We fly inspection and site-watch jobs for plant and infrastructure owners, and we build and repair our own field equipment.
We need an eight-rotor surveillance drone with a steerable camera turret, to replace hired aircraft.

1. Volume: 60 a year.
2. Take-off mass 12 kg, of which the complete turret is 1.5 kg.
3. Hover for 25 minutes on 1.2 kW. It must use our lithium polymer packs: 22.2 V, 16 Ah, 190 x 75 x 63 mm, 1.82 kg. How many is open.
4. No rotor above 3,300 rpm in flight, because of noise complaints.
5. If one motor stops, the pilot must still land under control.
6. With rotors turning it stays inside a 1.7 m square and 1.0 m height. Folded or taken apart for transport, its largest piece fits a van rack of 1.0 x 1.0 x 0.6 m.
7. It is made ready to fly by hand, and no rotor can end up where its direction is wrong.
8. The turret carries our day camera (44 x 44 x 77 mm, 140 g) and thermal camera (44 x 44 x 65 mm, 125 g). It pans without end, tilts from 25 degrees up to straight down, turns at 100 degrees a second, and holds a steady picture at 10x zoom.
9. A landing at 1.2 m/s sink leaves nothing bent.
10. It works outdoors in rain.
11. One person changes packs without tools. A technician reaches the motor controllers without taking off arms or legs.
12. Cost aim: 15,000 euros each without cameras and packs, and at most 10,000 euros of tooling in all.

The maker is a general small-series shop with welding, machining, sheet work, plastics forming and printing. Its usual suppliers cover castings, mouldings, composites, springs, circuit boards, cutting and finishing.

**Design reasoning**

**What the brief turns into**

1. Load cases. I size for 13.8 kg, my estimate for an aluminium and plastic airframe, though the brief asks for 12.
   - Hover: 13.8 x 9.81 / 8 = 17 N a rotor.
   - Full torque: 17 x 1.5 / 0.7 = 36 N a rotor.
   - Arm: 80 N at the motor axis. This covers two rotors at full thrust, and the pod's inertia in a hard landing.
   - Leg: 600 N up at each skid. I estimate 500 N at 1.2 m/s and add some for an uneven touchdown.

**Eight rotors inside 1.7 m**

2. Four arms, each with an upper and a lower rotor. Eight rotors in a flat ring would have to shrink to about 500 mm to fit the square. For the same thrust they would turn at 2,000 x (711/500)² = 4,040 rpm, over the noise limit, and there would be eight arms to set up. Stacked pairs take 711 mm propellers. Motor axes stand 570 mm from the centre, 806 mm from their neighbours, so the tips pass 94 mm apart.

3. Propellers sit straight on 87 mm outrunners. Hover takes 0.7 N m at 2,000 rpm, against 0.9 lasting and 1.5 peak. If one motor stops, its partner needs about 1.4 N m. That carries the weight, but leaves too little for a sure landing.

4. Two packs. The target needs 1,200 W x 0.42 h = 504 Wh. One pack holds 355 Wh and two hold 710. A third would add 1.8 kg.

**A frame that takes arms, legs and turret**

5. The load runs in an aluminium box, not in the skin. Two 2 mm 6061 plates lie 48 mm apart, joined by four milled webs and four arm sockets. The same metal as one 4 mm plate would have about 1/470 of the bending stiffness. Carbon laminate would be lighter, but its sheet is dear, and shells need moulds and lay-up hours, which don't suit the cost aim. The three plates weigh about 0.6 kg, of which carbon would save 0.6 x (1 - 1.55/2.7) = 0.26 kg, a small part of the 1.8 kg excess.

6. The upper plate is a ring that stays on with arms and legs. A separate avionics deck closes it with eight M4 screws and lifts off over the controllers.

7. The arm spar is a bought carbon tube, 32 x 30 mm. Stress is low: 80 N x 334 mm / 732 mm³ = 37 MPa. Stiffness decides. I estimate that the arms flap at 45 Hz, between the rotor rate (33 Hz) and the blade rate (67 Hz). An aluminium tube of that size would fall towards 45 x √(70/120) = 34 Hz, onto the rotor rate.

**Arms that plug in only where they belong**

8. A turned spigot slides into a 38 mm socket. Folding arms would stay attached, but need a hinge without play and leads that flex in the wet. A key pin clocks the spigot at least 8 mm before the contacts meet. A code screw on one side of the socket admits only an arm with that corner's propeller directions. A tapered spring plunger then draws the arm's flange tight. On the motors, four screws alone would take a propeller of either hand, so each bell has two pins, 24 mm apart for anticlockwise and 16 mm for clockwise. They stand 6 mm out, which keeps a wrong propeller's screws 1 mm short of their threads.

**Landing without bending**

9. Each leg is one bent 25 x 2 mm aluminium tube. At the hardpoint's mouth it sees 600 N x 251 mm / 770 mm³ = 196 MPa, under 6061-T6's yield of about 240. The skids are carbon tubes on rubber heels near their ends. They bend 18 mm before the tees touch the ground. The ball hangs 60 mm up.

**A steady picture**

10. Both turret axes use the same direct drive: a 60 mm torque motor on two preloaded 6804 bearings. Gears would bring backlash into a 10x picture.
    - Balance: even all 1.8 kg of turret, 1 mm off its axis, asks 0.018 N m against 0.2 lasting.
    - Speed: 1.8 kg at 70 mm radius is 0.009 kg m², which 0.2 N m brings to 100 degrees a second in about 0.08 s.
    - Bearings: the ball, under 1 kg, hangs about 50 mm beside the tilt bearings, which stand 13 mm apart. In a hard landing its 170 N puts 170 x 63 / 13 = 820 N on the nearer one, against a static rating above 2 kN.

11. The turret hangs on four gel dampers of 4 N/mm. Its bounce is √(16,000/1.8)/2π = 15 Hz, under the rotor rate. Bolts run through the dampers, so torn gel can't drop the turret.

**Power, leads and rain**

12. The packs feed a fused solid-state switch, then two covered copper plates at the centre, then eight 40 A controllers. Hover draws 1,600/22.2 = 72 A, or 36 A through each 70 A pack plug. A fan blows air from the belly grille over the electronics.

13. Motor leads run inside the spars. Camera leads pass through hollow shafts and a slip ring, which gives endless pan. A greased O-ring seals each arm, a foam bung shuts each spar, and both turret axes run a tongue in a groove.

**How it is made at 60 a year**

- Two body shells: vacuum-formed ASA. They are the largest skins, and forming tools are cheap.
- Lid, belly box, door, arm fairings, pods and turret shells: sintered PA12, painted where seen. No tooling, and ribs and bosses come free.
- Plates and decks: laser-cut 6061, drilled or tapped in jigs.
- Sockets, spigots, mounts and drives: turned. Hardpoints, webs and camera cradle: milled.
- Legs: 6061 tube, rolled to an arc. Yoke: bent 5052 sheet. Hub plates: laser-cut copper, tinned.
- Bought: motors, propellers, carbon tubes, controllers, switch, radios, bearings, slip ring, latch and dampers.

**Assembly and service**

1. Fit hub, controllers, switch, sockets and webs to the lower plate. Bond on the lower shell, then screw on fan and belly box.
2. Close the frame with the ring. Add hardpoints, avionics deck and upper shell.
3. Bolt in the legs. Bond and pin the arms, fit their motors, bond in the propeller pins and plug the arms in.
4. Build the drives and turret. Slide its front dampers into keyholes, screw the rear pair, and connect one plug.
5. Fit lid, antennas, propellers, packs and door. The propellers go on before the packs, so that no rotor can start under a hand. Ahead of both, the bare motors are run once on packs that come out again, to see that each turns the right way.

For service, four lid screws free the lid and upper shell, and eight more free the deck.

**Check against the brief**

- Mass 12 kg: missed, about 13.8 kg. Turret 1.5 kg: missed, about 1.8 kg. Smaller turret drives must be worked out, with gusts as their limit, since balance asks under a tenth of their torque. For the rest I see no cheap cure: can the buyer accept it?
- Hover on 1.2 kW for 25 minutes: missed, about 1.6 kW and 22 minutes. Carbon plates and shells would help, but even 12 kg would take 1.6 x (12/13.8)^1.5 = 1.3 kW. Larger propellers on longer arms add mass and shift the arms' frequencies. With the tips still 94 mm apart, the 1.7 m square takes (1,700 - 94)/2 = 803 mm, which at 13.8 kg still needs 1.6 x 711/803 = 1.4 kW. Only both together would meet the target, at 1.3 x 711/803 = 1.15 kW. Is that gain worth new arms to the buyer, or will today's hover do?
- Rotor speed: met from hover to full thrust, to be tested in a hard climb, which unloads the propellers. With no load, full packs would let the motors reach 170 x 25.2 = 4,280 rpm, so the controllers need a speed cap at 3,300. In still air the propeller takes peak torque at 2,000 x √(1.5/0.7) = 2,930 rpm.
- One motor out: to be tested in flight. Its partner needs 1.4 of its 1.5 N m, which leaves little for control. The flight computer must therefore be set up to stop the opposite arm's rotor of the other hand too; the six left then need about 0.7 x 8/6 = 0.93 N m each, just over the lasting 0.9, so the pilot must land at once.
- Turning size: met, 1.52 m square and 875 mm high.
- Rack: met, 901 x 823 x 535 mm with arms and antennas off.
- Ready by hand: met, with the propellers left on the arms. Rotor direction: met for the arms, and by the pins for a propeller changed at the bench. A new or changed motor gets the pins for its place's direction, and is first run without a propeller, since its leads set which way it turns.
- Cameras and endless pan: met. Tilt: met, 32 degrees up to 108 down. Speed: met, drives rated 120 degrees a second.
- Steady at 10x: to be tested.
- Landing at 1.2 m/s: to be drop-tested. I expect the legs to stay elastic to about 1.5 m/s.
- Rain: to be tested. The motors are open and rely on varnish.
- Packs without tools: met, by a quarter-turn latch and hand plugs. Controller access: met, by four lid screws and eight deck screws, with arms and legs left on.
- Cost and tooling: not costed; both sums must be worked out from suppliers' prices before release. Formed and sintered skins, laser-cut plates and bought tubes serve it.

One weak spot remains. Spin-up, fast descent and hard climb take the rotors through the arms' own frequencies, so a ground vibration test comes before the first flight. It also covers a landing on six rotors, which holds them at 2,000 x √(8/6) = 2,310 rpm or 38 Hz, next to the 40 Hz at which I expect the arms to twist the frame. A spar with a thicker wall must be worked out to part the two.

The model that follows doesn't have the smaller turret drives, the thicker spars, the speed cap or the setting that stops the opposite rotor yet. It can't be released before they are settled; mass and hover wait for the buyer.

design.py (build123d, millimetres) builds the pieces and their assembly, and ends with product, the parts list, where each made piece names the folder of its shop programs. Its other words: bodies: what moves as one, the first standing still; joins: how the copies of a body hold; joints: a tree, each at 0 in the pose drawn; after: joints that move first; holds_by: the pair that keeps a setting, or hand, or load; cables: drawn only; order: each copy with the way it comes from, and how far; show: about six seconds of the product at work; yearly: how many are made in a year; spec: the ratings, loads, sizes and flows of such a product; drives: what moves each axis; tools: tool points with their payload; balances: it walks, flies, swims or balances; tolerances: datums, sizes and fits that matter, by piece. Part 1 of 4:

FILE: design.py
"""Coaxial octorotor surveillance drone with a two-axis camera turret. The nose points to -y."""
import math

from build123d import *


# ---------------------------------------------------------------- layout
ARM_Z = 430                                  # arm plane above the floor
REACH = 570                                  # centre to motor axis
SEAM = 205                                   # centre to arm seam
ARM_ANGLES = (45, 135, 225, 315)             # rear right, rear left, front left, front right
PAN_Y, BALL_Z, TILT_POSE = -64, 152, 30      # pan axis, tilt axis, and how far the cameras look up
# arm, deck (1 upper), hand (1 anticlockwise from above), angle of the propeller
ROTORS = {"rear right upper": (0, 1, 1, 89), "rear left upper": (1, 1, -1, 8), "front left upper": (2, 1, 1, 116), "front right upper": (3, 1, -1, 79),
          "rear right lower": (0, -1, -1, -8), "rear left lower": (1, -1, 1, 89), "front left lower": (2, -1, -1, 8), "front right lower": (3, -1, 1, 3)}

SKIN, SKIN_RIDGE, SKIN_ROOF, SKIN_FLOOR = 1.15, 0.95, 1.3, 1.05      # what forming leaves of the sheet: flanks, ridges, lid seat, belly
SEAM_A, SEAM_B, WAIST, BELLY = 43, 28, 110, 36
PLAN = [(SEAM, SEAM_A), (170, 56), (WAIST + 25, WAIST - 25), (WAIST, WAIST)]      # half an arm stub from above, seam to waist
# rows from the seam to the waist: ridge x, ridge height, shoulder x, shoulder y, flank height
CROWN = [(SEAM, SEAM_B, SEAM, 23.7, 15.5), (141, 39, 145, 35, 24), (75, 83, 57, 20, 54), (0, 83, 46, 46, 54)]
KEEL = [(SEAM, SEAM_B, SEAM, 23.7, 15.5), (155, 41, 157, 34, 25), (74, 42, 70, 32, 42), (0, 42, 58, 58, 42)]      # underside
SHELL_END = SEAM - 1                         # the arm's flange seats on the socket, clear of the shells
BULKHEAD, BULKHEAD_WEB, RIB_T, RIB_W, GLUE_GAP = 8, 1.5, 6, 7, 0.22
SEAL_TAPE_T, SEAL_TAPE_W, SEAL_GAP = 2, 6, 1.7      # the upper shell lies dry on foam tape, and lifts off once the lid's screws are out
SHELL_SPACER, SHELL_SPACER_AT = (22, 8, 8.85), (99, 23)      # hold the lower shell's floor beside the leg slots
DRAFT = 2                                    # at the shells' rims
LID_R, LID_SKIN, HATCH_R, LID_SCREW_R, LID_SCREW_Z, GASKET_T = 106, 1.6, 87, 94, 66, 2
LID_DOME = [(LID_R, 62.5), (94, 70.5), (75, 81), (50, 91), (25, 96)]
SHELL_POST_H, SHELL_HOLE_D, LID_WASHER_T = 30, 5.5, 1.5      # the lid's screws hold the upper shell down on four posts
LID_CAP = [(22, 99), (0, 105)]
ANTENNA_X, ANTENNA_Z, ANTENNA_DECK, SMA_D = 75, 75, 3.5, 6.35      # SMA bulkhead jack, 1/4-36
LONG_WHIP = [(7.5, 0), (7.5, 32), (6.8, 36), (6.8, 100), (7.5, 103), (7.5, 125), (6.8, 128), (6.7, 196), (7.5, 199), (7.5, 221), (6.6, 224), (6.6, 288), (2.6, 334), (2.5, 367)]
SHORT_WHIP = [(7, 0), (7, 26), (6.3, 30), (5.6, 62), (3.6, 85), (3, 122), (1.8, 125)]
BOX_W, BOX_FRONT, BOX_REAR, BOX_LOW, BOX_WALL, BOX_FLOOR, BOX_CORNER, BOX_EDGE = 168, -128, 144, -95, 1.6, 2.2, 12, 4
COVE_R, COVE_LOW, COVE_W = 24, -47, 7        # the box blends into the body
BOX_EAR, BOX_EAR_D, BOX_EAR_T, BOX_GAP = (90, 80), 13, 6, 0.8
BOX_SLEEVE, BOX_WASHER = (6, 4), (9, 3.2, 0.8)      # the screws clamp metal sleeves, whose bores leave room for the print's scatter
PACK, BAY_FRONT, PACK_PLAY, RAILS_Z = (75, 190, 63), -76, 2, (-80, -44)      # each pack slides between the divider and two rails
LINER, LINER_Y, LINER_T, SIDE_LINER_T = (24, 150), 15, 5, 8      # foam presses each pack onto the floor and the divider, and gives as it swells
PAD, PAD_SQUEEZE = (50, 30), 1.2             # the door pushes each pack into a pad on the bay's front wall
PACK_X, PACK_Z, PACK_REAR = (BOX_WALL + PACK[0]) / 2, BOX_LOW + BOX_FLOOR + PACK[2] / 2, BAY_FRONT + LINER_T - PAD_SQUEEZE + PACK[1]
BOX_RIBS, BOX_RIB_T, BOX_RIB_H = (50, 105), 3, 6      # under the packs
INTAKE, INTAKE_Y, INTAKE_SLOTS, INTAKE_PITCH = (2.5, 28), -108, 25, 4      # the cooling air comes in through a grille, over the turret's cap
TURRET_SOCKET, TURRET_PLUG_DIP = (-95, -58), 35      # in the right wall, so that the plug is screwed on in the open; its elbow points aft and down
DOOR_T, DOOR_SKIN, DOOR_SWEEP, HINGE_R, HINGE_X, HINGE_PIN = 6, 1.8, 240, 3.5, (60, 68), (3, 20)
BUMPER, BUMPER_X, BUMPER_Z = (16, 16), 30.5, -44
LATCH_X, LATCH_Z, LATCH_DEPTH, LATCH_CAM = 13, -43, 9, (17, 8, 2)
BUTTON, PANEL_D = (-100, -55), 12            # main switch button in the left wall; button, latch and turret socket are M12 x 0.75

PLATE_T, PLATE_Z, PLATE_TIP = 2, 24, 172
PLATE_TOP, DECK_TOP = PLATE_Z + PLATE_T, PLATE_Z + 2 * PLATE_T
LID_SEAT = DECK_TOP + SHELL_POST_H + SKIN_ROOF
LID_BASE = LID_SEAT + 0.7 * GASKET_T
PLATE_EDGE = [(PLATE_TIP, 22), (155, 22)]
# The upper plate is a ring that stays on with the arms and legs. The avionics deck closes it with eight screws, and lifts off to bare the controllers and the main switch.
OPENING, OPENING_CORNER, DECK_SIZE, DECK_SCREW, DECK_EDGE = 100, 112, (176, 196), (124, 22), 8
WEB_R, WEB_L, WEB_T, WEB_SKIN, WEB_SCREW_X, WEB_BOSS, WEB_WINDOW_X, WEB_WINDOW_D = 124, 172, 6, 1.5, (26, 82), (8, 10.5), 53, 22      # four webs close the frame to a box
SOCKET_IN, SOCKET_FLOOR, SOCKET_OD, SOCKET_BORE, SOCKET_BAR, RECEPTACLE_D = 138, 146, 42, 38, 64, 30
COLLARS, SOCKET_W = ((SOCKET_IN, 147), (160, PLATE_TIP)), 43
SOCKET_SCREWS = [(x, y) for x in (142.5, 166) for y in (-17.5, 17.5)]
LOCK_X, KEY_X, KEY_D, SEAL_X = 166, 164, 4, 196           # key and code screw clock the arm before the plug's pins meet
RECEPTACLE_X, RECEPTACLE_EAR = SOCKET_FLOOR - 2, 18.3
ESC, ESC_R, ESC_SPREAD = (52, 24, 12), 78, 15
SWITCH, SWITCH_Y, FAN, FAN_Y, FAN_PITCH = (42, 46, 20), 84, (40, 40, 15), -100, 32
INLET, INLET_Y, INLET_NOSE, INLET_EAR, INLET_TAB = (26, 14, 26), 132.5, (22, 10, 16), 17, (76, 141)      # the packs' sockets, over the room behind them
HUB_R, HUB_T, HUB_LIFT, HUB_GAP, HUB_SCREW_R, HUB_LEAD_R, HUB_PILOT = 24, 1.5, 7.5, 2, 12, 20.5, 6
BAR_W, BAR_JOG, TERMINAL, TERMINAL_T = 11, 28, (7.5, 47), 2      # each hub plate runs out into a bar that is bolted under a blade of the main switch
HUB_WALL, HUB_PLAY, HUB_ROOF, HUB_BOSS, HUB_SLOT = 1.3, 0.4, 20.3, 9, (3.8, 16)      # base and cover shut in all that is live
HUB_PLUS = HUB_LIFT + HUB_T + HUB_GAP
MOUNT_D, MOUNT_H = 12, 12                    # gel bobbin mounts; the computer has 4 of sway room
TRAY, TRAY_MOUNT, COMPUTER = (68, 100), (28, 42), (44.3, 94.5, 17.3)
POST_Y, POST_H, RECEIVER_D = 59, 50, 50
RADIO, RADIO_X, PROCESSOR, PROCESSOR_Y = (56, 34, 14), 66, (60, 34, 14), -90
REGULATOR, REGULATOR_HOLE, REGULATOR_Y = (108, 54), (50, 23), 90
REGULATOR_PLUGS, REGULATOR_PLUG_Y = {"5 V": -38, "fan": -17, "video": -7, "in": 12, "turret": 34}, -21.5
BOARD_T, STANDOFF_H, EAR_T, EAR = 1.6, 8, 4, 4
WINDOW_R, WINDOW_D, WELL_D, RISER, RISER_D = 72, 18, 60, (-31, -106), 16      # cable windows of the plates

FLANGE_T, ARM_SKIN = 4, 1
ARM_ROOT = SEAM + FLANGE_T
ARM_ROWS = [(ARM_ROOT, 42.3, 27.8), (238, 35, 26), (275, 28.8, 24.8), (330, 24.8, 24), (410, 23, 23.5), (470, 22.7, 23.2), (500, 23.5, 24), (525, 28, 27.5), (548, 37, 30.4)]      # x, half width, half height
ARM_RIBS = (330, 440)
POD_R, POD_END_R, POD_H = 47.5, 44.5, 31
KEY_W, KEY_IN, LUG_H, LUG_Y, LUG_W, ARM_SCREW_X, ARM_SCREW_Y = 14, 22, 14, (27, 35), 10, 216, 39
# The rotors turn 33 times a second in hover, and their two blades pass 67 times. The spar's stiffness puts the arms' modes between the two:
# they twist the frame at 40 Hz, flap at 45 (54 all together, in flight) and sway at 46; the pods rock on them at 120.
SPAR_D, SPAR_WALL, SPAR_START, SPAR_END, SPAR_SEAT, LEAD_R, LEAD_D = 32, 1, 180, REACH + 42, 32.3, 22, 16
BUNG_X, BUNG_D, BUNG_T, DRAIN_R, DRAIN_D = REACH - 37, 31, 8, 34, 3      # a bung shuts the spar just inside the pod, and two drains empty its end
MOTOR_LEAD_D, MOTOR_LEAD_Z, MOTOR_LEAD_BEND = 6, 5, 19
SPIGOT_BORE, SPIGOT_TAIL, SPIGOT_IN, PLUG_D = 31.4, 27, SOCKET_FLOOR + 0.5, 28
MOUNT_OD, MOUNT_ID = 83, 80.6
SEAT_T, SEAT_SKIRT, SEAT_BORE, SEAT_PILOT, SEAT_SCREW_Z = 2.5, 8.5, 74, 16, 26.5
SEAT_RING, SEAT_LUG, SEAT_SCALLOP, SEAT_VENT_R, SEAT_RIB = 2.5, 16, 10, (13, 35), 14      # the skirt is cut down to a ring and three lugs
CROSS_PIN_D, CROSS_PIN_L, ROOT_PIN_X, ROOT_PIN_L, SPAR_GROOVE = 5, 94, 228, 38, 4.5      # two parallel pins lock and clock spigot and mount on the bonded spar
MOTOR_R, MOTOR_H, MOTOR_PCD = 43.5, 29, 36   # motor base: four M4 on a 36 circle
HUB_THICK, PROP_PCD, PROP_PLATE_D, PROP_PLATE_T = 8, 20, 30, 3      # propeller hub: four M3 on a 20 circle
PROP_PIN, PROP_PIN_SUNK, PROP_PINS = (3, 10), 4, {1: [(-12, 0), (12, 0)], -1: [(0, -8), (0, 8)]}      # two pins in each bell, placed by hand, keep off a propeller of the other hand
# control rows of the blade: radius, leading edge, trailing edge, pitch angle, thickness
BLADE = [(16, 13, 13, 0, 6.4), (40, 13, 12, -2, 7), (55, 17, 13, 33, 9), (90, 28, 74, 38, 6.6), (150, 29.5, 64, 6, 4.2),
         (230, 21.5, 21, 4, 4.2), (300, 19.5, 26, 11, 3.8), (354, 15, 22, 6, 1.7), (356, 4, 11, 6, 1.2)]

LEG_D, LEG_WALL, LEG_ROOT, LEG_SLOPE, LEG_STRAIGHT, LEG_BEND_R, LEG_BEND = 25, 2, (116, 376), 35, 172, 315, 43
LEG_GRIP, LEG_BOLT, HARD_W, HARD_X = 36, 20, 31, (90, 124)
HARD_SCREWS = [(x, y) for x in (97, 117) for y in (-10, 10)]
LEG_SPACER, LEG_SPACER_WALL, LEG_SPACER_X = 30, 1.5, 107
HARD_BORE, HARD_DEPTH, LEG_BOLT_HOLE, WASHER_T = LEG_D + 0.15, LEG_GRIP + 0.5, 4.2, 0.8
HARD_EYE, HARD_EYE_D = (102, -47), 14        # lightening hole
SKID_D, SKID_WALL, SKID_L, SKID_Z, TEE_D, TEE_H, TEE_FLOOR, TEE_L = 14, 1, 580, 28, 33, 58, 11, 56
TIP_D, TIP_L, TIP_RISE, TIP_GRIP, KNEE_R = 18, 160, 13, 30, 10.5
# The skids are the gear's springs: on their heels they give 18 before the tees touch, and the legs stay elastic to a sink rate of 1.5 m/s.
HEEL_D, HEEL_H, HEEL_SUNK, HEEL_X = 14, 8, 3, -10      # rubber heels spare the aluminium legs

# ---------------------------------------------------------------- turret (sizes from the ball's centre, cameras level); its shells are sintered PA12
BALL_R, BALL_WALL, BALL_SIDE, CHEEK, YOKE_X, COVER_X = 92, 1.6, 23.5, 24.5, 27, 45
FACE_Y, FACE_X, FACE_OVAL, FACE_T = -58, -34, (35, 66), 3.5
LENS_X, DAY_Z, DAY_D, THERMAL_Z, THERMAL_D, PANE_T = -30, 32, 44, -31, 48, 2
BEZEL_OUT, BEZEL_IN, BEZEL_T, BOOT_T = 1.5, 3, 2, 4
DAY_LENS, THERMAL_LENS, LENS_Y = 38, 42, FACE_Y + 5
DRUM_R, DRUM_LOW, DRUM_TOP, DRUM_NECK, DRUM_FLOOR, COVER_TOP = 61, 118, 166, 36, 94.5, 102
MAZE_T, MAZE_GAP, MAZE_R, MAZE_DEPTH = 1.3, 1, 83.5, 5      # both axes are shut by a tongue that runs in a groove
COVER_SCREWS = [(y * s, z) for y, z in ((68, 30), (68, -30), (30, 92)) for s in (-1, 1)]
COVER_SCREW_X = 48
# The turret hangs on four hollow gel dampers with bolts through them. It rocks at 5 and 5.5 Hz, bounces at 14.5, yaws at 19.5 and sways at 17.5 and 21,
# all under the rotors' 33 turns a second; a side force of 3 N leans it 0.25 degrees.
TURRET_MOUNTS, TURRET_SLIDE = [(-70, -42), (70, -42), (-82, 80), (82, 80)], 16      # the front pair slides into keyholes of the belly box, the rear pair is screwed
BUSH_D, BUSH_H, BUSH_BORE, BUSH_WAIST, BUSH_LIP, BUSH_SLEEVE = 18, 12, 10, 13, (16, 2), 5
BUSH_GAP, BUSH_WASHER_D, BUSH_WASHER, SPIDER_W = 4.5, 15, 1, 15          # the turret has 2.5 of room to move each way
TURRET_PLATE_T, TURRET_RING, DECK_POST_R, DECK_POST_H = 3, (34, 44), 39, 16
POST_PAD_R, SPIDER_BLEND = 11, 12            # the ring is widened round each post, and its inside corners are rounded
TURRET_LEAD_D, DUCT_W, DUCT_MOUTH = 2.4, 5.4, (45.7, 55)                 # the two leads leave the cap through a flat duct, potted
YOKE_T, YOKE_W, YOKE_R = 4, 52, 33
YOKE_SCREWS = [(y, z) for y in (-15, 15) for z in (52, 76)]
TILT_RANGE, STOP_R, STOP_ANGLE, STOP_D, BUFFER_D, HORN_R = (-2, 138), 41, 52, 5, 8, 47
CRADLE_T, CRADLE_PAD, CAMERA_W = 3, 7, 44
CAMERA_SCREWS = [(y, z) for z in (45, -45) for y in (-12, 4)]
SHELL_SCREWS = [(y, z) for y in (-20, 20) for z in (70, -70)]
GYRO, GYRO_Y, GYRO_HOLE = (24, 36), 44, 14
TRIM_D, TRIM_L, TRIM_Y, TRIM_SLIDE = 22, 21, 72, 6      # the weight that balances the ball
# one direct drive for pan and tilt, measured from its output face
DRIVE_D, DRIVE_LIP, DRIVE_BACK, DRIVE_TUBE, DRIVE_PCD, DRIVE_LEAD_R = 66, 6, 25, 45, 56, 27
STATOR_D, STATOR_ID, STATOR_Z, ROTOR_D, ROTOR_ID, ROTOR_Z = 60, 38, (7, 19), 37, 30, (8, 18)
BEARING_D, BEARING_ID, BEARING_W, BEARING_Z, DRIVE_END = 32, 20, 7, (24, 37), 44                  # 6804
OUTPUT_D, OUTPUT_T, OUTPUT_PCD, OUTPUT_PILOT, SHAFT_BORE = 48, 5, 38, 2, 13
NUT_D, NUT_H, MAGNET_ID, MAGNET_T, RETAINER_T, RETAINER_D, RETAINER_BORE, RETAINER_PCD = 27, 5, 18, 5, 3, 64, 29, 39
DRIVER_D, DRIVER_BORE, DRIVER_POST_R, CAMERA_PLUG_ANGLE = 64, 14, 28, 32
SENSOR_R = NUT_D / 2 + 3      # the angle sensor lies beside the magnet's rim, in 84 mT across and 53 along it
DRIVER_Z = DRIVE_END + RETAINER_T + STANDOFF_H
TURRET_TOP = ARM_Z + BOX_LOW - BALL_Z - BUSH_GAP - TURRET_PLATE_T
PAN_OUT = TURRET_TOP - DECK_POST_H - RETAINER_T - DRIVE_END
TILT_OUT = YOKE_X - DRIVE_BACK

CLEAR = {2: 2.4, 3: 3.4, 4: 4.5}
PITCH = {3: 0.5, 4: 0.7}
CLINCH_HOLE, NUT_M4 = {3: 4.2, 4: 5.4}, (7, 3.2)
INSERT_D, INSERT_L, STUD_HOLE, DOWEL_GRIP = 4, 5, 3, 0.03      # M3 inserts and clinch studs; a dowel's hole is so much smaller
UP, DOWN = (Align.CENTER, Align.CENTER, Align.MIN), (Align.CENTER, Align.CENTER, Align.MAX)
CUT, KEEP = Mode.SUBTRACT, Mode.INTERSECT
X, Y, Z = Vector(1, 0, 0), Vector(0, 1, 0), Vector(0, 0, 1)


# ================================================================ helpers
def polar(r, angle):
    return r * math.cos(math.radians(angle)), r * math.sin(math.radians(angle))


def ring(r, count, start=0):
    return [polar(r, start + k * 360 / count) for k in range(count)]


def corners(x, y):
    return [(-x, -y), (x, -y), (-x, y), (x, y)]


def at(x, y, z, out=Z):
    """The place of a hole or screw; its z points out of the work."""
    return Plane((x, y, z), z_dir=out).location


def on(points, z, out=Z):
    return [at(x, y, z, out) for x, y in points]


def spun(points, angles=ARM_ANGLES):
    """Points of one arm, on every arm."""
    return [tuple(Vector(p).rotate(Axis.Z, a))[:2] for a in angles for p in points]


def outline(points, plane=Plane.XZ):
    return plane * Face(Wire.make_polygon([(u, v, 0) for u, v in points]))


def block(x0, x1, y0, y1, z0, z1, mode=Mode.ADD):
    with Locations(((x0 + x1) / 2, (y0 + y1) / 2, (z0 + z1) / 2)):
        Box(abs(x1 - x0), abs(y1 - y0), abs(z1 - z0), mode=mode)


def holes(places, d, depth):
    with Locations(*places):
        Cylinder(d / 2, depth, align=DOWN, mode=CUT)


def bosses(places, d, depth):
    with Locations(*places):
        Cylinder(d / 2, depth, align=DOWN)


def spot_faces(places, d, height):
    with Locations(*places):
        Cylinder(d / 2, height, align=UP, mode=CUT)


def drilled(places, d, depth):
    """Blind holes that end in the drill's point."""
    tool = Solid.revolve(outline([(0, 0), (d / 2, 0), (d / 2, -depth), (0, -depth - 0.3 * d)]), 360, Axis.Z)
    add([place * tool for place in places], mode=CUT)


def tapped(places, d, depth):
    drilled(places, d - PITCH[d], depth + 3 * PITCH[d])
    holes(places, d, depth)


def insert_holes(places):
    holes(places, INSERT_D, INSERT_L + 2)


def countersunk(places, depth):
    holes(places, CLEAR[3], depth)
    with Locations(*places):
        Cone(0.9, 3.4, 2.5, align=DOWN, mode=CUT)


def turned(profile):
    with BuildPart() as part:
        revolve(outline(profile), Axis.Z)
    return part.part


def sleeve(od, bore, z0, z1):
    return turned([(bore / 2, z0), (od / 2, z0), (od / 2, z1), (bore / 2, z1)])


# ================================================================ places of holes and screws
BODY = Pos(0, 0, ARM_Z)
ARMS = [BODY * Rot(0, 0, a) for a in ARM_ANGLES]
SIDES = [Rot(0, 0, a) for a in (0, 180)]
DECKS = (Rot(0, 0, 0), Rot(180, 0, 0))
LID_SCREWS = ring(LID_SCREW_R, 4, 45)
BOX_SCREWS = corners(*BOX_EAR)
KEYHOLES = [(x, y + PAN_Y) for x, y in TURRET_MOUNTS[:2]]
TURRET_INSERTS = [at(x, y + PAN_Y, BOX_LOW, -Z) for x, y in TURRET_MOUNTS[2:]]
HINGE_Y, HINGE_Z = BOX_REAR + DOOR_T / 2, BOX_LOW - HINGE_R - 0.3
HINGE_PINS = [at(s * HINGE_X[1], HINGE_Y, HINGE_Z, s * X) for s in (-1, 1)]
LATCH = Plane((LATCH_X, BOX_REAR + DOOR_SKIN, LATCH_Z), x_dir=-X, z_dir=Y).location
BUMPERS = [(s * BUMPER_X, BUMPER_Z) for s in (-1, 1)]
INLETS = [(s * WEB_WINDOW_X, INLET_Y) for s in (-1, 1)]
INLET_STUDS = [(x + s * INLET_EAR, y) for x, y in INLETS for s in (-1, 1)]
SWITCH_STUDS, SWITCH_FRONT = [(s * (SWITCH[0] / 2 + EAR), SWITCH_Y) for s in (-1, 1)], SWITCH_Y - SWITCH[1] / 2
TERMINALS = [(s * TERMINAL[0], TERMINAL[1], z) for s, z in ((-1, HUB_LIFT), (1, HUB_PLUS))]      # minus and plus, at the bars' undersides
FAN_SCREWS = [(x, y + FAN_Y) for x, y in corners(FAN_PITCH / 2, FAN_PITCH / 2)[::3]]
WEB_ANGLES = (0, 90, 180, 270)
WEB_BOSSES = [(s * x, k * PLATE_Z) for k in (-1, 1) for s in (-1, 1) for x in WEB_SCREW_X]
WEB_TAPS = [at(x, y, WEB_T / 2, (0, y, 0)) for x, y in WEB_BOSSES]
WEB_SCREWS = spun([(WEB_R - WEB_T / 2, x) for x, _ in WEB_BOSSES[:4]], WEB_ANGLES)
ESC_ANGLES = [a + s * ESC_SPREAD for a in ARM_ANGLES for s in (-1, 1)]
ESC_SCREWS = spun([(ESC_R + s * (ESC[0] / 2 + EAR), 0) for s in (-1, 1)], ESC_ANGLES)
FLOOR_STUDS, FLOOR_NUTS = ESC_SCREWS + SWITCH_STUDS + INLET_STUDS, BOX_SCREWS + FAN_SCREWS
WINDOWS_AT = ring(WINDOW_R, 4, 45)
HUB_SCREWS = ring(HUB_SCREW_R, 4, 45)
RADIO_SCREWS = corners(RADIO_X, RADIO[0] / 2 + EAR)
PROCESSOR_SCREWS = [(s * (PROCESSOR[0] / 2 + EAR), PROCESSOR_Y) for s in (-1, 1)]
REGULATOR_POSTS = [(x, y + REGULATOR_Y) for x, y in corners(*REGULATOR_HOLE)]
RECEIVER_POSTS = [(0, -POST_Y), (0, POST_Y)]
DECK_NUTS = RADIO_SCREWS + PROCESSOR_SCREWS + REGULATOR_POSTS + RECEIVER_POSTS
DECK_SCREWS = spun([(DECK_SCREW[0], s * DECK_SCREW[1]) for s in (-1, 1)])
SOCKET_TAPS = [at(x, y, s * PLATE_Z, s * Z) for s in (-1, 1) for x, y in SOCKET_SCREWS]
SOCKET_TAP_DEPTH, HARD_TAP_DEPTH, RETAINER_TAP_DEPTH = 7, 9.5, 6.5
RECEPTACLE_TAPS, RECEPTACLE_TAP_DEPTH = [at(SOCKET_IN, s * RECEPTACLE_EAR, 0, -X) for s in (-1, 1)], 4.8
# The plunger's tapered pin bears on the inner side of its hole, and draws the arm's flange against the socket.
LOCK_TAP, LOCK_HOLE, LOCK_HOLE_D = at(LOCK_X, 0, -PLATE_Z, -Z), at(LOCK_X + 0.25, 0, -SOCKET_BORE / 2, -Z), 5
# Each socket has its code screw on the side of its upper rotor's hand, and only a spigot of that hand has a slot there.
ARM_HANDS = [row[2] for row in ROTORS.values() if row[1] > 0]
KEY_HOLE, CODE_TAPS = at(KEY_X, 0, PLATE_Z), {hand: at(KEY_X, hand * SOCKET_W / 2, 0, hand * Y) for hand in (1, -1)}
SPAR_HOLE, SPAR_DRAINS = at(REACH - LEAD_R, 0, SPAR_D / 2), [at(REACH + s * DRAIN_R, 0, -SPAR_D / 2, -Z) for s in (-1, 1)]
LUG_TAPS = [at(ARM_SCREW_X, s * LUG_Y[1], 0, s * Y) for s in (-1, 1)]
ARM_SCREWS = [at(ARM_SCREW_X, s * ARM_SCREW_Y, 0, s * Y) for s in (-1, 1)]
MOTOR_SCREWS = ring(MOTOR_PCD / 2, 4, 45)
PROP_SCREWS = ring(PROP_PCD / 2, 4, 45)
OUTPUT_SCREWS = ring(OUTPUT_PCD / 2, 4, 45)
DRIVE_SCREWS = ring(DRIVE_PCD / 2, 4, 45)
RETAINER_SCREWS = ring(RETAINER_PCD / 2, 4, 45)
DRIVER_POSTS = ring(DRIVER_POST_R, 3, 60)
DECK_POSTS = ring(DECK_POST_R, 4, 22.5)      # clear of the driver board's plugs
GYRO_SCREWS = [(GYRO_Y, s * GYRO_HOLE) for s in (-1, 1)]
STOP_PIN = polar(STOP_R, 180 + STOP_ANGLE)
CRADLE_BACK = TILT_OUT - CRADLE_T
CAMERA_SIDE = CRADLE_BACK - CRADLE_PAD


def radial(r, z, count=3):
    return [at(x, y, z, (x, y, 0)) for x, y in ring(r, count)]


def across(points, x, out=X):
    return [at(x, y, z, out) for y, z in points]


def heading(angle):
    return Vector(math.cos(math.radians(angle)), 0, -math.sin(math.radians(angle)))


LEG_START = Vector(LEG_ROOT[0], 0, LEG_ROOT[1])
LEG_WAY, FOOT_WAY = heading(LEG_SLOPE), heading(LEG_SLOPE + LEG_BEND)
LEG_HIP = LEG_START + LEG_WAY * LEG_STRAIGHT
LEG_ANKLE = LEG_HIP + (heading(LEG_SLOPE + 90) - heading(LEG_SLOPE + LEG_BEND + 90)) * LEG_BEND_R
LEG_TAIL = round((SKID_Z - LEG_ANKLE.Z) / FOOT_WAY.Z - TEE_FLOOR, 1)
SKID_AT = LEG_ANKLE + FOOT_WAY * (LEG_TAIL + TEE_FLOOR)
HARD_FLOOR = LEG_START - Z * ARM_Z
HARD_MOUTH = HARD_FLOOR + LEG_WAY * LEG_GRIP
HARD_BOLT = HARD_FLOOR + LEG_WAY * LEG_BOLT
HARD_TAPS = on(HARD_SCREWS, -PLATE_TOP)
TEE_BOLT = TEE_FLOOR + LEG_BOLT
MOUNT_HOLES = [deck * place for deck in DECKS for place in radial(MOUNT_OD / 2, SEAT_SCREW_Z)]
CROSS_HOLE, CROSS_HOLE_D = at(0, POD_R + 1, 0, Y), CROSS_PIN_D + 0.1
POST_ENDS = [at(0, 0, SHELL_POST_H), at(0, 0, 0, -Z)]


# ================================================================ body
def plan_rows(inset):
    inward = [(0, 1), (0.3, 1), polar(1, 45), polar(1, 45)]
    return [(x - nx * inset, y - ny * inset) for (x, y), (nx, ny) in zip(PLAN, inward)]


def plan(inset):
    """The body's outline at its widest line, so far inside the skin."""
    rows = plan_rows(inset)
    flank = Edge.make_bezier(*[(x, y, 0) for x, y in rows])
    stub = [flank, flank.mirror(Plane.XZ), Edge.make_line((SEAM, -rows[0][1]), (SEAM, rows[0][1]))]
    return Face(Wire([edge.rotate(Axis.Z, a) for a in ARM_ANGLES for edge in stub]))


def hull_net(side, wall, floor):
    """Control points of half an arm stub above (1) or below (-1) the widest line, seam to waist."""
    net = []
    for k, (rx, rz, sx, sy, flank) in enumerate(CROWN if side > 0 else KEEL):
        (ex, ey), leaning = plan_rows(wall)[k], plan_rows(wall + flank * math.tan(math.radians(DRAFT)))[k]
        top, shoulder = side * (rz - floor), sy if sx == sy else sy * (1 - wall / ey)
        net.append([(rx, 0, top), (sx, shoulder, top), (*leaning, top * flank / rz), (ex, ey, 0)])
    return net


def arch(side, wall=0, floor=0):
    """The two edges of a shell at the arm seam."""
    half = Edge.make_bezier(*hull_net(side, wall, floor)[0])
    return [half, half.mirror(Plane.XZ)]


def hull(side, wall=0, floor=0, flat=0):
    """Half of the body: one smooth patch, mirrored and turned to eight, with a flat for the lid or the belly box."""
    patch, half = Face.make_bezier_surface(hull_net(side, wall, floor)), SEAM_A - wall
    cap = Face(Wire([*arch(side, wall, floor), Edge.make_line((SEAM, -half), (SEAM, half))]))
    faces = [face.rotate(Axis.Z, a) for a in ARM_ANGLES for face in (patch, patch.mirror(Plane.XZ), cap)]
    with BuildPart() as body:
        add(Solid(Shell([*faces, plan(wall)])).fix())
        spot_faces([at(0, 0, side * ((LID_SEAT if side > 0 else BELLY) - flat), side * Z)], 2 * SEAM, 40)
    return body.part


def half_shell(side, flat):
    with BuildPart() as shell:
        add(hull(side))
        add(hull(side, SKIN, SKIN_RIDGE, flat), mode=CUT)
        Box(2 * SHELL_END, 2 * SHELL_END, 2 * SEAM, rotation=(0, 0, 45), mode=KEEP)
    return shell.part


def make_upper_shell():
    with BuildPart() as shell:
        add(half_shell(1, SKIN_ROOF))
        holes([at(0, 0, LID_SEAT)], 2 * HATCH_R, 2 * SKIN)
        holes(on(LID_SCREWS, LID_SEAT), SHELL_HOLE_D, 2 * SKIN)
    return shell.part


def box_plan(grow, z, rear):
    with BuildSketch(Plane.XY.offset(z)) as sketch:
        with Locations((0, (BOX_FRONT + rear) / 2)):
            RectangleRounded(BOX_W + 2 * grow, rear - BOX_FRONT + 2 * grow, BOX_CORNER + grow)
    return sketch.sketch


def belly_openings():
    """For the belly box with its door, the legs, the cooling air and the arm locks."""
    with BuildSketch() as openings:
        add(box_plan(BOX_GAP, 0, SEAM))
        with Locations((0, BOX_REAR - 2 + DOOR_SWEEP)):
            Circle(DOOR_SWEEP, mode=CUT)
        fillet(openings.vertices().group_by(Axis.Y)[-1], 4.5)
        RectangleRounded(2 * (HARD_X[1] + 4), HARD_W + 2 * BOX_GAP, 4.5)
        with Locations(*BOX_SCREWS):
            RectangleRounded(BOX_EAR_D + 5, BOX_EAR_D + 4, 4.5)
        with Locations(*corners(106, 49)):
            SlotOverall(34, 16, rotation=90)
        with Locations(*spun([(LOCK_X, 0)])):
            Circle(7)
    return openings.sketch


def make_lower_shell():
    with BuildPart() as shell:
        add(half_shell(-1, SKIN_FLOOR))
        extrude(belly_openings(), -60, mode=CUT)
    return shell.part


def stub_core(side, gap):
    """The inside of an arm stub above (1) or below (-1) the seam, so far under the skin."""
    return hull(side, SKIN + gap, (SKIN_RIDGE if side > 0 else SKIN) + gap).rotate(Axis.Z, 45)


def make_bulkhead():
    with BuildPart() as room:
        add([stub_core(side, SEAL_GAP + BULKHEAD_WEB) for side in (1, -1)])
        block(SHELL_END - 2 * BULKHEAD, SHELL_END - BULKHEAD_WEB, -60, 60, -60, 60, KEEP)
        holes([at(SHELL_END, 0, 0, X)], SOCKET_OD + 2 * BULKHEAD_WEB, 2 * BULKHEAD)
    with BuildPart() as bulkhead:
        add([stub_core(1, SEAL_GAP), stub_core(-1, GLUE_GAP)])
        block(SHELL_END - BULKHEAD, SHELL_END, -60, 60, -60, 60, KEEP)
        add(room.part, mode=CUT)
        holes([at(SHELL_END, 0, 0, X)], SOCKET_OD + 0.3, BULKHEAD)
    return bulkhead.part


RIB_END, RIB_FACE, RIB_REBATE = SHELL_END - BULKHEAD - 0.5, SKIN + GLUE_GAP + 0.2, SKIN + SEAL_GAP


def bulkhead_tape():
    with BuildPart() as tape:
        add(stub_core(1, SEAL_GAP - SEAL_TAPE_T))
        block(RIB_END, RIB_END + SEAL_TAPE_W, -60, 60, 0, 60, KEEP)
        add(stub_core(1, SEAL_GAP), mode=CUT)
    return tape.part


def seam_strip(outer, inner):
    """Along the shells' rim from bulkhead to bulkhead, between two depths under the skin."""
    with BuildSketch() as strip:
        add(plan(outer))
        add(plan(inner), mode=CUT)
        Rectangle(2 * RIB_END, 2 * RIB_END, rotation=45, mode=KEEP)
        with Locations((SEAM, 0)):
            Rectangle(SEAM, 2 * WEB_R, mode=KEEP)
    return strip.sketch


def make_seam_rib():
    """Bonded in the lower shell's rim; its upper half is rebated for the tape that the upper shell slides over."""
    with BuildPart() as rib:
        extrude(seam_strip(RIB_FACE, SKIN + RIB_W), RIB_T / 2, dir=-Z)
        extrude(seam_strip(RIB_REBATE, SKIN + RIB_W), RIB_T / 2, dir=Z)
    return rib.part


def seam_tape():
    with BuildPart() as tape:
        extrude(seam_strip(RIB_REBATE - SEAL_TAPE_T, RIB_REBATE), RIB_T / 2, dir=Z)
    return tape.part


def make_shell_spacer():
    with BuildPart() as spacer:
        with BuildSketch():
            RectangleRounded(*SHELL_SPACER[:2], 2)
        extrude(amount=-SHELL_SPACER[2])
    return spacer.part


def make_lid():
    with BuildPart() as lid:
        with BuildSketch(Plane.XZ):
            with BuildLine():
                Polyline(LID_CAP[-1], (0, LID_BASE), (LID_R, LID_BASE), LID_DOME[0])
                Spline(*LID_DOME)
                Line(LID_DOME[-1], LID_CAP[0])
                TangentArc(LID_CAP[-1], LID_CAP[0], tangent=(1, 0))
            make_face()
        dome = revolve(axis=Axis.Z)
        with BuildSketch(Plane.XZ):
            inner = [(r, z - LID_SKIN * 1.15) for r, z in LID_DOME[1:]]
            with BuildLine():
                Polyline(inner[-1], (LID_CAP[0][0] - 1.5, LID_CAP[0][1] - 1.5), (0, LID_CAP[-1][1] - 2.5), (0, LID_BASE), (HATCH_R, LID_BASE), (HATCH_R, LID_BASE + LID_SKIN), (LID_R - 3, LID_BASE + LID_SKIN), inner[0])
                Spline(*inner)
            make_face()
        revolve(axis=Axis.Z, mode=CUT)
        antennas = on([(-ANTENNA_X, 0), (ANTENNA_X, 0)], ANTENNA_Z)
        with Locations(*[place * Pos(0, 0, -ANTENNA_DECK) for place in antennas]):
            Cone(11.5, 21.5, 22, align=UP)
        with Locations(*on(LID_SCREWS, LID_BASE)):
            Cylinder(6.5, 20, align=UP)
        add(dome, mode=KEEP)
        with Locations(*antennas):
            Cone(8.5, 18.5, 22, align=UP, mode=CUT)
        holes(antennas, 6.5, ANTENNA_DECK)
        bosses(on(LID_SCREWS, LID_BASE), 8, LID_BASE - LID_SEAT)      # stops that set the gasket's squeeze
        spot_faces(on(LID_SCREWS, LID_SCREW_Z), 9.6, 20)
        holes(on(LID_SCREWS, LID_SCREW_Z), CLEAR[4], 12)
    return lid.part


def make_lid_gasket():
    with BuildPart() as gasket:
        with BuildSketch():
            Circle(LID_R - 1)
            Circle(HATCH_R, mode=CUT)
            with Locations(*LID_SCREWS):
                Circle(4.7, mode=CUT)
        extrude(amount=GASKET_T)
    return gasket.part


def box_cove():
    """Flares out from the box's walls, and ends just under the lower shell."""
    last = math.degrees(math.acos(1 - COVE_W / COVE_R))
    rows = [polar(COVE_R, last * k / 4) for k in range(5)]
    with BuildPart() as cove:
        loft([box_plan(COVE_R - out + 0.1, COVE_LOW + up, 2 * BOX_REAR) for out, up in rows])
        extrude(cove.faces().sort_by(Axis.Z)[-1], BOX_EAR_T)
        block(-SEAM, SEAM, -SEAM, BOX_REAR, BOX_LOW, 0, KEEP)
        add(Pos(0, 0, -BOX_GAP) * hull(-1), mode=CUT)
        holes(on(BOX_SCREWS, 0), BOX_WASHER[0] + 1, -BOX_LOW)
    return cove.part


def make_belly_box():
    side, floor, top, bay_wall = BOX_W / 2, BOX_LOW + BOX_FLOOR, -PLATE_TOP, BAY_FRONT - BOX_WALL
    wall, rail = side - BOX_WALL / 2, PACK_X + PACK[0] / 2 + PACK_PLAY
    cam_y = BOX_REAR + DOOR_SKIN - LATCH_DEPTH
    with BuildPart() as room:
        extrude(box_plan(-BOX_WALL, floor, 2 * BOX_REAR), top - BOX_LOW)
        fillet(room.edges().group_by(Axis.Z)[0], BOX_EDGE / 2)
    with BuildPart() as box:
        extrude(box_plan(0, BOX_LOW, 2 * BOX_REAR), top - BOX_LOW)
        fillet(box.edges().group_by(Axis.Z)[0], BOX_EDGE)
        add(box_cove())
        add(room.part, mode=CUT)
        block(-side - 1, side + 1, BOX_REAR, 3 * BOX_REAR, BOX_LOW - 1, 0, CUT)
        block(-wall, wall, bay_wall, BAY_FRONT, floor, top)      # all that follows is inside or underneath
        with BuildSketch(Plane.YZ):      # divider, with a window for the latch's cam
            Polygon((BAY_FRONT, floor), (BOX_REAR - 0.5, floor), (BOX_REAR - 0.5, top - 4), (BAY_FRONT, top - 4), align=None)
            with Locations((cam_y - 3.7, LATCH_Z - 6.5)):
                Rectangle(8, 24, mode=CUT)
            with Locations((-28, PACK_Z), (62, PACK_Z)):
                SlotOverall(76, 34, mode=CUT)
        extrude(amount=BOX_WALL / 2, both=True)
        for s in (-1, 1):
            for z in RAILS_Z:      # flared at the mouth
                extrude(outline([(s * wall, BAY_FRONT), (s * rail, BAY_FRONT), (s * rail, BOX_REAR - 20), (s * wall, BOX_REAR)], Plane.XY.offset(z)), BOX_WALL / 2, both=True)
            block(s * HINGE_X[0], s * HINGE_X[1], BOX_REAR - 6, BOX_REAR, BOX_LOW + 1, HINGE_Z - 8)      # the open door rests on this heel
            block(s * HINGE_X[0], s * HINGE_X[1], BOX_REAR, HINGE_Y, HINGE_Z - HINGE_R, HINGE_Z + HINGE_R)
        bosses(HINGE_PINS, 2 * HINGE_R, HINGE_X[1] - HINGE_X[0])
        holes(HINGE_PINS, HINGE_PIN[0] + 0.2, HINGE_X[1] - HINGE_X[0])
        for x, y in BOX_SCREWS:
            block(math.copysign(rail + 0.5, x), math.copysign(wall, x), y - BOX_EAR_D / 2, y + BOX_EAR_D / 2, RAILS_Z[1], top)
            block(math.copysign(wall, x), x, y - BOX_EAR_D / 2, y + BOX_EAR_D / 2, top - BOX_EAR_T, top)
        bosses(on(BOX_SCREWS, top), BOX_EAR_D, BOX_EAR_T)
        holes(on(BOX_SCREWS, top), BOX_SLEEVE[0] + 0.2, BOX_EAR_T)
        holes(on([p for p in WEB_SCREWS if round(abs(p[0])) == WEB_SCREW_X[1]], top), 7.5, 2.2)      # for the heads of the web screws
        for y in BOX_RIBS:
            with BuildSketch(Plane.XZ.offset(-y)):
                with BuildLine():
                    belly = ThreePointArc((BOX_EDGE - side, BOX_LOW + 0.5), (0, BOX_LOW - BOX_RIB_H), (side - BOX_EDGE, BOX_LOW + 0.5))
                    Line(belly @ 0, belly @ 1)
                make_face()
            extrude(amount=BOX_RIB_T / 2, both=True)
        bosses(TURRET_INSERTS, BUSH_LIP[0], BOX_FLOOR)
        bosses(TURRET_INSERTS, 8.2, RAILS_Z[0] - BOX_LOW)
        holes(TURRET_INSERTS, INSERT_D, INSERT_L + 4)
        with BuildSketch(Plane.XY.offset(floor)):
            with Locations(*[(x, y + TURRET_SLIDE / 2) for x, y in KEYHOLES]):
                SlotCenterToCenter(TURRET_SLIDE, BUSH_D + 8, rotation=90)
        extrude(amount=TURRET_PLATE_T - BOX_FLOOR)
        with BuildSketch(Plane.XY.offset(BOX_LOW)):
            with Locations(*[(x, y + TURRET_SLIDE / 2) for x, y in KEYHOLES]):
                SlotCenterToCenter(TURRET_SLIDE, BUSH_WAIST + 0.2, rotation=90)
            with Locations(*[(x, y + TURRET_SLIDE) for x, y in KEYHOLES]):
                Circle(BUSH_D / 2 + 0.8)
            with Locations((0, INTAKE_Y)), GridLocations(INTAKE_PITCH, 0, INTAKE_SLOTS, 1):
                Rectangle(*INTAKE)
            with Locations((-PACK_X, BOX_REAR - 8), (PACK_X, BOX_REAR - 8)):
                Circle(2)
        extrude(amount=TURRET_PLATE_T, mode=CUT)
        holes([at(-side, *BUTTON, -X), at(side, *TURRET_SOCKET, X)], PANEL_D + 0.3, BOX_WALL)
    return box.part


def make_battery_door():      # hinged at its lower edge; two hollow bumpers hold the packs forward
    height, middle, inner = -PLATE_TOP - BOX_LOW - 0.5, (BOX_LOW - PLATE_TOP - 0.5) / 2, Plane.XZ.offset(-BOX_REAR)
    knuckles, width = [place * Pos(0, 0, HINGE_X[0] - HINGE_X[1] - 0.4) for place in HINGE_PINS], 10
    with BuildPart() as door:
        with BuildSketch(inner):
            with Locations((0, middle)):
                RectangleRounded(BOX_W, height, BOX_EDGE)
        extrude(amount=-DOOR_T)
        with BuildSketch(inner.offset(-DOOR_SKIN)):
            with Locations((0, middle + 0.5)):
                RectangleRounded(BOX_W - 4, height - 5, 3)
        extrude(amount=-DOOR_T, mode=CUT)
        with BuildSketch(inner):
            with Locations(*BUMPERS):
                RectangleRounded(*BUMPER, 3)
        extrude(amount=BOX_REAR - PACK_REAR)
        with BuildSketch(inner.offset(-DOOR_SKIN)):
            with Locations(*BUMPERS):
                RectangleRounded(BUMPER[0] - 2.4, BUMPER[1] - 2.4, 1.8)
        extrude(amount=BOX_REAR - PACK_REAR, mode=CUT)
        for s in (-1, 1):
            block(s * (HINGE_X[0] - 0.4), s * (HINGE_X[0] - 0.4 - width), BOX_REAR, BOX_REAR + DOOR_T, HINGE_Z, BOX_LOW + 1)
        bosses(knuckles, 2 * HINGE_R, width)
        holes(knuckles, HINGE_PIN[0] + 0.4, width)
        holes([LATCH], PANEL_D + 0.3, DOOR_SKIN)
    return door.part


def foam_pad(size, thickness):
    with BuildPart() as pad:
        with BuildSketch():
            RectangleRounded(*size, 3)
        extrude(amount=thickness)
    return pad.part


def make_battery_pad():
    return foam_pad(PAD, LINER_T)


def make_bay_liner():
    return foam_pad(LINER, LINER_T)


def make_side_liner():
    return foam_pad(LINER, SIDE_LINER_T)


# ================================================================ inner frame
def frame_plate(tab=None):
    edge = [(x, -y) for x, y in PLATE_EDGE[::-1]] + PLATE_EDGE
    with BuildPart() as plate:
        with BuildSketch() as sketch:
            Polygon(*spun(edge), align=None)
            if tab:
                Rectangle(2 * tab[0], tab[1], align=(Align.CENTER, Align.MIN))
            fillet(sketch.vertices(), 3)
            with Locations(*spun(SOCKET_SCREWS), *WEB_SCREWS):
                Circle(CLEAR[3] / 2, mode=CUT)
            with Locations(*spun(HARD_SCREWS, (0, 180))):
                Circle(CLEAR[4] / 2, mode=CUT)
        extrude(amount=PLATE_T)
    return plate.part


SIDE_WINDOWS, SIDE_WINDOW_D = [(-RADIO_X, 0), (RADIO_X, 0)], 36


def air_ways(rear):
    """The fan's air rises at the front and goes down at the rear."""
    with BuildSketch() as ways:
        with Locations((0, PROCESSOR_Y)):
            Rectangle(56, 48)
        with Locations((0, REGULATOR_Y - REGULATOR_HOLE[1])):
            Rectangle(80, rear - REGULATOR_Y + REGULATOR_HOLE[1], align=(Align.CENTER, Align.MIN))
    return ways.sketch


def make_lower_plate():
    with BuildPart() as plate:
        add(frame_plate(INLET_TAB))
        holes(on(FLOOR_STUDS, PLATE_T), STUD_HOLE, PLATE_T)
        holes(on(HUB_SCREWS + FLOOR_NUTS, PLATE_T), CLINCH_HOLE[3], PLATE_T)
        holes(on(SIDE_WINDOWS, PLATE_T), SIDE_WINDOW_D, PLATE_T)
        holes(on(spun([(LOCK_X, 0)]), PLATE_T), 8.6, PLATE_T)
        holes(on([RISER], PLATE_T), RISER_D, PLATE_T)
        holes(on([(0, FAN_Y)], PLATE_T), FAN[0] - 4, PLATE_T)
        with BuildSketch():
            with Locations(*INLETS):
                RectangleRounded(INLET_NOSE[0] + 1, INLET_NOSE[1] + 1, 1)
            with Locations((0, -54)):
                SlotOverall(42, 26, rotation=90)
        extrude(amount=PLATE_T, mode=CUT)
    return plate.part


def make_upper_plate():
    with BuildPart() as plate:
        add(frame_plate())
        with BuildSketch() as opening:
            Rectangle(2 * OPENING, 2 * OPENING)
            Rectangle(2 * OPENING_CORNER, 2 * OPENING_CORNER, rotation=45, mode=KEEP)
            with Locations((-LEG_SPACER_X, 0), (LEG_SPACER_X, 0)):
                Rectangle(HARD_X[1] - HARD_X[0], LEG_SPACER + 8, mode=CUT)
            add(air_ways(REGULATOR_Y + REGULATOR_HOLE[1]))
            fillet(opening.vertices(), 4)
        extrude(amount=PLATE_T, mode=CUT)
        holes(on(DECK_SCREWS, PLATE_T), CLINCH_HOLE[4], PLATE_T)
        holes(on(REGULATOR_POSTS[2:], PLATE_T), 7.5, PLATE_T)      # for two of the deck's nuts
    return plate.part


def make_avionics_deck():
    with BuildPart() as deck:
        with BuildSketch() as sketch:
            Rectangle(*DECK_SIZE)
            for angle in ARM_ANGLES[:2]:
                Rectangle(2 * (DECK_SCREW[0] + DECK_EDGE), 2 * (DECK_SCREW[1] + DECK_EDGE), rotation=angle)
            with Locations((0, REGULATOR_Y)):
                Rectangle(REGULATOR[0] + 16, REGULATOR[1] + 3)
            add(air_ways(WEB_R), mode=CUT)
            fillet(sketch.vertices(), 3)
        extrude(amount=PLATE_T)
        holes(on(DECK_NUTS, PLATE_T), CLINCH_HOLE[3], PLATE_T)
        holes(on(corners(*TRAY_MOUNT), PLATE_T), CLEAR[3], PLATE_T)
        holes(on(LID_SCREWS + DECK_SCREWS, PLATE_T), CLEAR[4], PLATE_T)
        holes(on([(0, 0)], PLATE_T), WELL_D, PLATE_T)
        holes(on(WINDOWS_AT, PLATE_T), WINDOW_D, PLATE_T)
        holes(on(SIDE_WINDOWS, PLATE_T), SIDE_WINDOW_D, PLATE_T)
    return deck.part


WEB_WINDOWS = [(s * WEB_WINDOW_X, 0) for s in (-1, 1)]


def make_frame_web():
    with BuildPart() as web:
        with BuildSketch():
            with Locations(*WEB_BOSSES):
                RectangleRounded(WEB_BOSS[0], 2 * WEB_BOSS[1], 3)
            Rectangle(WEB_L, 2 * PLATE_Z, mode=KEEP)
        extrude(amount=WEB_T)
        Box(WEB_L, 2 * PLATE_Z, WEB_SKIN, align=UP)
        holes(on(WEB_WINDOWS, WEB_SKIN), WEB_WINDOW_D, WEB_SKIN)
        tapped(WEB_TAPS, 3, SOCKET_TAP_DEPTH)
    return web.part

SOCKET_PROFILE = [(SOCKET_BAR / 2, COLLARS[0][0]), (SOCKET_BAR / 2, COLLARS[0][1]), (SOCKET_OD / 2, COLLARS[0][1]), (SOCKET_OD / 2, COLLARS[1][0]),
                  (SOCKET_BAR / 2, COLLARS[1][0]), (SOCKET_BAR / 2, COLLARS[1][1]), (SOCKET_OD / 2, COLLARS[1][1]), (SOCKET_OD / 2, SEAM - 0.5), (SOCKET_OD / 2 - 0.5, SEAM)]
SOCKET_INSIDE = [(SOCKET_BORE / 2 + 0.6, SEAM), (SOCKET_BORE / 2, SEAM - 1.5), (SOCKET_BORE / 2, SOCKET_FLOOR), (RECEPTACLE_D / 2, SOCKET_FLOOR), (RECEPTACLE_D / 2, SOCKET_IN)]


def about_x(profile):
    revolve(outline([(x, r) for r, x in profile]), Axis.X)


def make_arm_socket():
    with BuildPart() as socket:
        about_x(SOCKET_PROFILE + SOCKET_INSIDE)
        block(SOCKET_IN, SEAM, -SOCKET_W / 2, SOCKET_W / 2, -PLATE_Z, PLATE_Z, KEEP)
        tapped(SOCKET_TAPS, 3, SOCKET_TAP_DEPTH)
        tapped(RECEPTACLE_TAPS, 3, RECEPTACLE_TAP_DEPTH)
        holes(CODE_TAPS.values(), 3, 5)
        holes([KEY_HOLE], KEY_D - DOWEL_GRIP, 8)
        holes([LOCK_TAP], 8, 8)      # M8 x 0.75
    return socket.part


def make_hub_plate():
    """Plus and minus are the same plate, one turned over. The controllers' leads are hooked into its holes and soldered along its outer face."""
    (x, y), half, slant = TERMINAL, BAR_W / 2, BAR_W * math.tan(math.radians(45 / 2))
    with BuildPart() as plate:
        with BuildSketch() as sketch:
            Circle(HUB_R)
            Polygon((-half, 0), (half, 0), (half, BAR_JOG), (x + half, BAR_JOG + x), (x + half, y + half), (x - half, y + half), (x - half, BAR_JOG + x + slant), (-half, BAR_JOG + slant), align=None)
            fillet(sketch.vertices().filter_by_position(Axis.Y, HUB_R / 2, 2 * y), 2)
        extrude(amount=HUB_T)
        holes(on(HUB_SCREWS, HUB_T), HUB_PILOT, HUB_T)
        holes(on([polar(HUB_LEAD_R, a) for a in ESC_ANGLES], HUB_T), CLEAR[3], HUB_T)
        holes([at(x, y, HUB_T)], CLEAR[4], HUB_T)
    return plate.part


HUB_END, HUB_TOP = SWITCH_FRONT - 0.3, HUB_PLUS + HUB_T
HUB_SEAT = HUB_TOP + 2


def hub_plan(grow, end=HUB_END):
    """Round both plates and their bars."""
    half, jog = BAR_W / 2 + grow, BAR_JOG - grow * math.tan(math.radians(45 / 2))
    side = [(half, 0), (half, jog), (half + TERMINAL[0], jog + TERMINAL[0]), (half + TERMINAL[0], end)]
    with BuildSketch() as sketch:
        Circle(HUB_R + grow)
        Polygon(*side, *[(-x, y) for x, y in side[::-1]], align=None)
    return sketch.sketch


def make_hub_base():
    """Locates the plates on four pilots, holds the terminals' nuts, and has a wall between the poles."""
    with BuildPart() as base:
        extrude(hub_plan(HUB_PLAY), HUB_WALL)
        bosses(on(HUB_SCREWS, HUB_LIFT), HUB_BOSS, HUB_LIFT)
        bosses(on(HUB_SCREWS, HUB_TOP - 0.3), HUB_PILOT - HUB_PLAY, HUB_TOP - HUB_LIFT)
        holes(on(HUB_SCREWS, 0, -Z), CLINCH_HOLE[3] + HUB_PLAY, STANDOFF_H - PLATE_T + 0.2)
        holes(on(HUB_SCREWS, HUB_TOP), CLEAR[3], HUB_TOP)
        block(-HUB_WALL / 2, HUB_WALL / 2, TERMINAL[1] - BAR_W / 2, HUB_END, 0, HUB_ROOF - 2)
        for x, y, z in TERMINALS:
            block(0, x + math.copysign(BAR_W / 2, x), y - BAR_W / 2, y + BAR_W / 2, 0, z)
            add(Pos(x, y, z - NUT_M4[1]) * hexagon(NUT_M4[0] + 0.3, NUT_M4[1]), mode=CUT)
            holes([at(x, y, z)], CLEAR[4], z - HUB_WALL)
    return base.part


def make_hub_sheet():
    with BuildPart() as sheet:
        extrude(hub_plan(HUB_PLAY, TERMINAL[1] - BAR_W / 2 - HUB_PLAY), HUB_GAP)
        holes(on(HUB_SCREWS, HUB_GAP), HUB_PILOT, HUB_GAP)
    return sheet.part


def make_hub_cover():
    """Its bosses clamp the plates; the main switch shuts its open end."""
    with BuildPart() as cover:
        extrude(Pos(0, 0, 0.3) * hub_plan(2 * HUB_PLAY + HUB_WALL), HUB_ROOF + HUB_WALL - 0.3)
        extrude(hub_plan(2 * HUB_PLAY), HUB_ROOF, mode=CUT)
        with BuildSketch():
            with Locations(*[Rot(0, 0, a) * Pos(HUB_R, 0) for a in ESC_ANGLES]):
                Rectangle(8, HUB_SLOT[0])
        extrude(amount=HUB_SLOT[1], mode=CUT)
        bosses(on(HUB_SCREWS, HUB_ROOF), HUB_BOSS, HUB_ROOF - HUB_TOP)
        spot_faces(on(HUB_SCREWS, HUB_SEAT), 6.2, HUB_ROOF)
        holes(on(HUB_SCREWS, HUB_SEAT), CLEAR[3], HUB_SEAT - HUB_TOP)
    return cover.part


def make_avionics_tray():
    with BuildPart() as tray:
        with BuildSketch():
            RectangleRounded(*TRAY, 6)
            with Locations(*corners(*TRAY_MOUNT)):
                Circle(CLEAR[3] / 2, mode=CUT)
            with Locations((0, -22), (0, 22)):
                RectangleRounded(32, 32, 6, mode=CUT)
            with Locations((-27, 0), (27, 0)):
                SlotOverall(62, 8, rotation=90, mode=CUT)
        extrude(amount=PLATE_T)
    return tray.part


def make_receiver_plate():
    with BuildPart() as plate:
        with BuildSketch() as sketch:
            Circle(RECEIVER_D / 2 + 1)
            SlotCenterToCenter(2 * POST_Y, 12, rotation=90)
            fillet([v for v in sketch.vertices() if abs(v.X) > 1 and 10 < abs(v.Y) < POST_Y - 10], 8)
            Circle(RECEIVER_D / 2 - 9, mode=CUT)
            with Locations(*RECEIVER_POSTS):
                Circle(CLEAR[3] / 2, mode=CUT)
        extrude(amount=PLATE_T)
    return plate.part


def board(size, screws):
    with BuildPart() as card:
        with BuildSketch():
            RectangleRounded(*size, 3)
            with Locations(*screws):
                Circle(1.6, mode=CUT)
        extrude(amount=BOARD_T)
    return card.part


def make_regulator_board():
    return board(REGULATOR, corners(*REGULATOR_HOLE))


# ================================================================ arms
def arm_loft(wall):
    return Solid.make_loft([Plane.YZ.offset(x) * Wire([Edge.make_ellipse(a - wall, b - wall)]) for x, a, b in ARM_ROWS])


def barrel():
    with BuildPart() as pod:
        with BuildSketch(Plane.XZ):
            with BuildLine():
                Polyline((POD_END_R, POD_H), (0, POD_H), (0, -POD_H), (POD_END_R, -POD_H))
                ThreePointArc((POD_END_R, -POD_H), (POD_R, 0), (POD_END_R, POD_H))
            make_face()
        revolve(axis=Axis.Z)
    return pod.part


def make_arm_shell():
    with BuildPart() as room:
        add(arm_loft(ARM_SKIN))
        add(Pos(REACH - 1.8, 0, 0) * barrel(), mode=CUT)
        for x in ARM_RIBS:
            block(x - 1, x + 1, -40, 40, -40, 40, CUT)
        for s in (-1, 1):
            block(ARM_ROOT - 1, ARM_SCREW_X + 6, s * (LUG_Y[1] + 0.2), s * 50, -6, 6, CUT)
    with BuildPart() as shell:
        add(arm_loft(0))
        add(room.part, mode=CUT)
        add(Pos(REACH - 0.1, 0, 0) * barrel(), mode=CUT)
        holes([at(REACH, 0, 0, X)], SPAR_SEAT, REACH - ARM_RIBS[0] + 10)
        block(ARM_ROOT - 1, ARM_ROOT + LUG_H + 0.3, -KEY_W / 2 - 0.3, KEY_W / 2 + 0.3, KEY_IN, 40, CUT)
        holes(ARM_SCREWS, CLEAR[3], 5)
        spot_faces(ARM_SCREWS, 6.6, 6)
    return shell.part


def make_motor_pod():
    with BuildPart() as pod:
        add(barrel())
        holes([at(0, 0, POD_H + 1)], MOUNT_OD + 0.3, 2 * POD_H + 2)
        with BuildSketch(Plane.XZ):      # the wall is hollowed between the mount's two lands
            with BuildLine():
                Polyline((POD_R - 3, 20), (40, 22), (40, -22), (POD_R - 3, -20))
                ThreePointArc((POD_R - 3, -20), (POD_R - 1.6, 0), (POD_R - 3, 20))
            make_face()
        revolve(axis=Axis.Z, mode=CUT)
        holes([at(SPAR_END - REACH + 0.4, 0, 0, X)], SPAR_SEAT, 3 * POD_R)
        holes([place * Pos(0, 0, 6) for place in MOUNT_HOLES], 6.6, 10)      # the seat screws bear on the mount
        holes([CROSS_HOLE], CROSS_PIN_D + 0.5, 2 * POD_R + 2)
    return pod.part


FLANGE_BORE = SOCKET_BORE + 0.05      # it is caught between the socket and the spigot's collar


def flange_islands():
    """Key block and screw lugs of the root flange: y, z, width, height."""
    return [(0, (KEY_IN + SEAM_B - 0.5) / 2, KEY_W, SEAM_B - 0.5 - KEY_IN)] + [(s * sum(LUG_Y) / 2, 0, LUG_Y[1] - LUG_Y[0], LUG_W) for s in (-1, 1)]
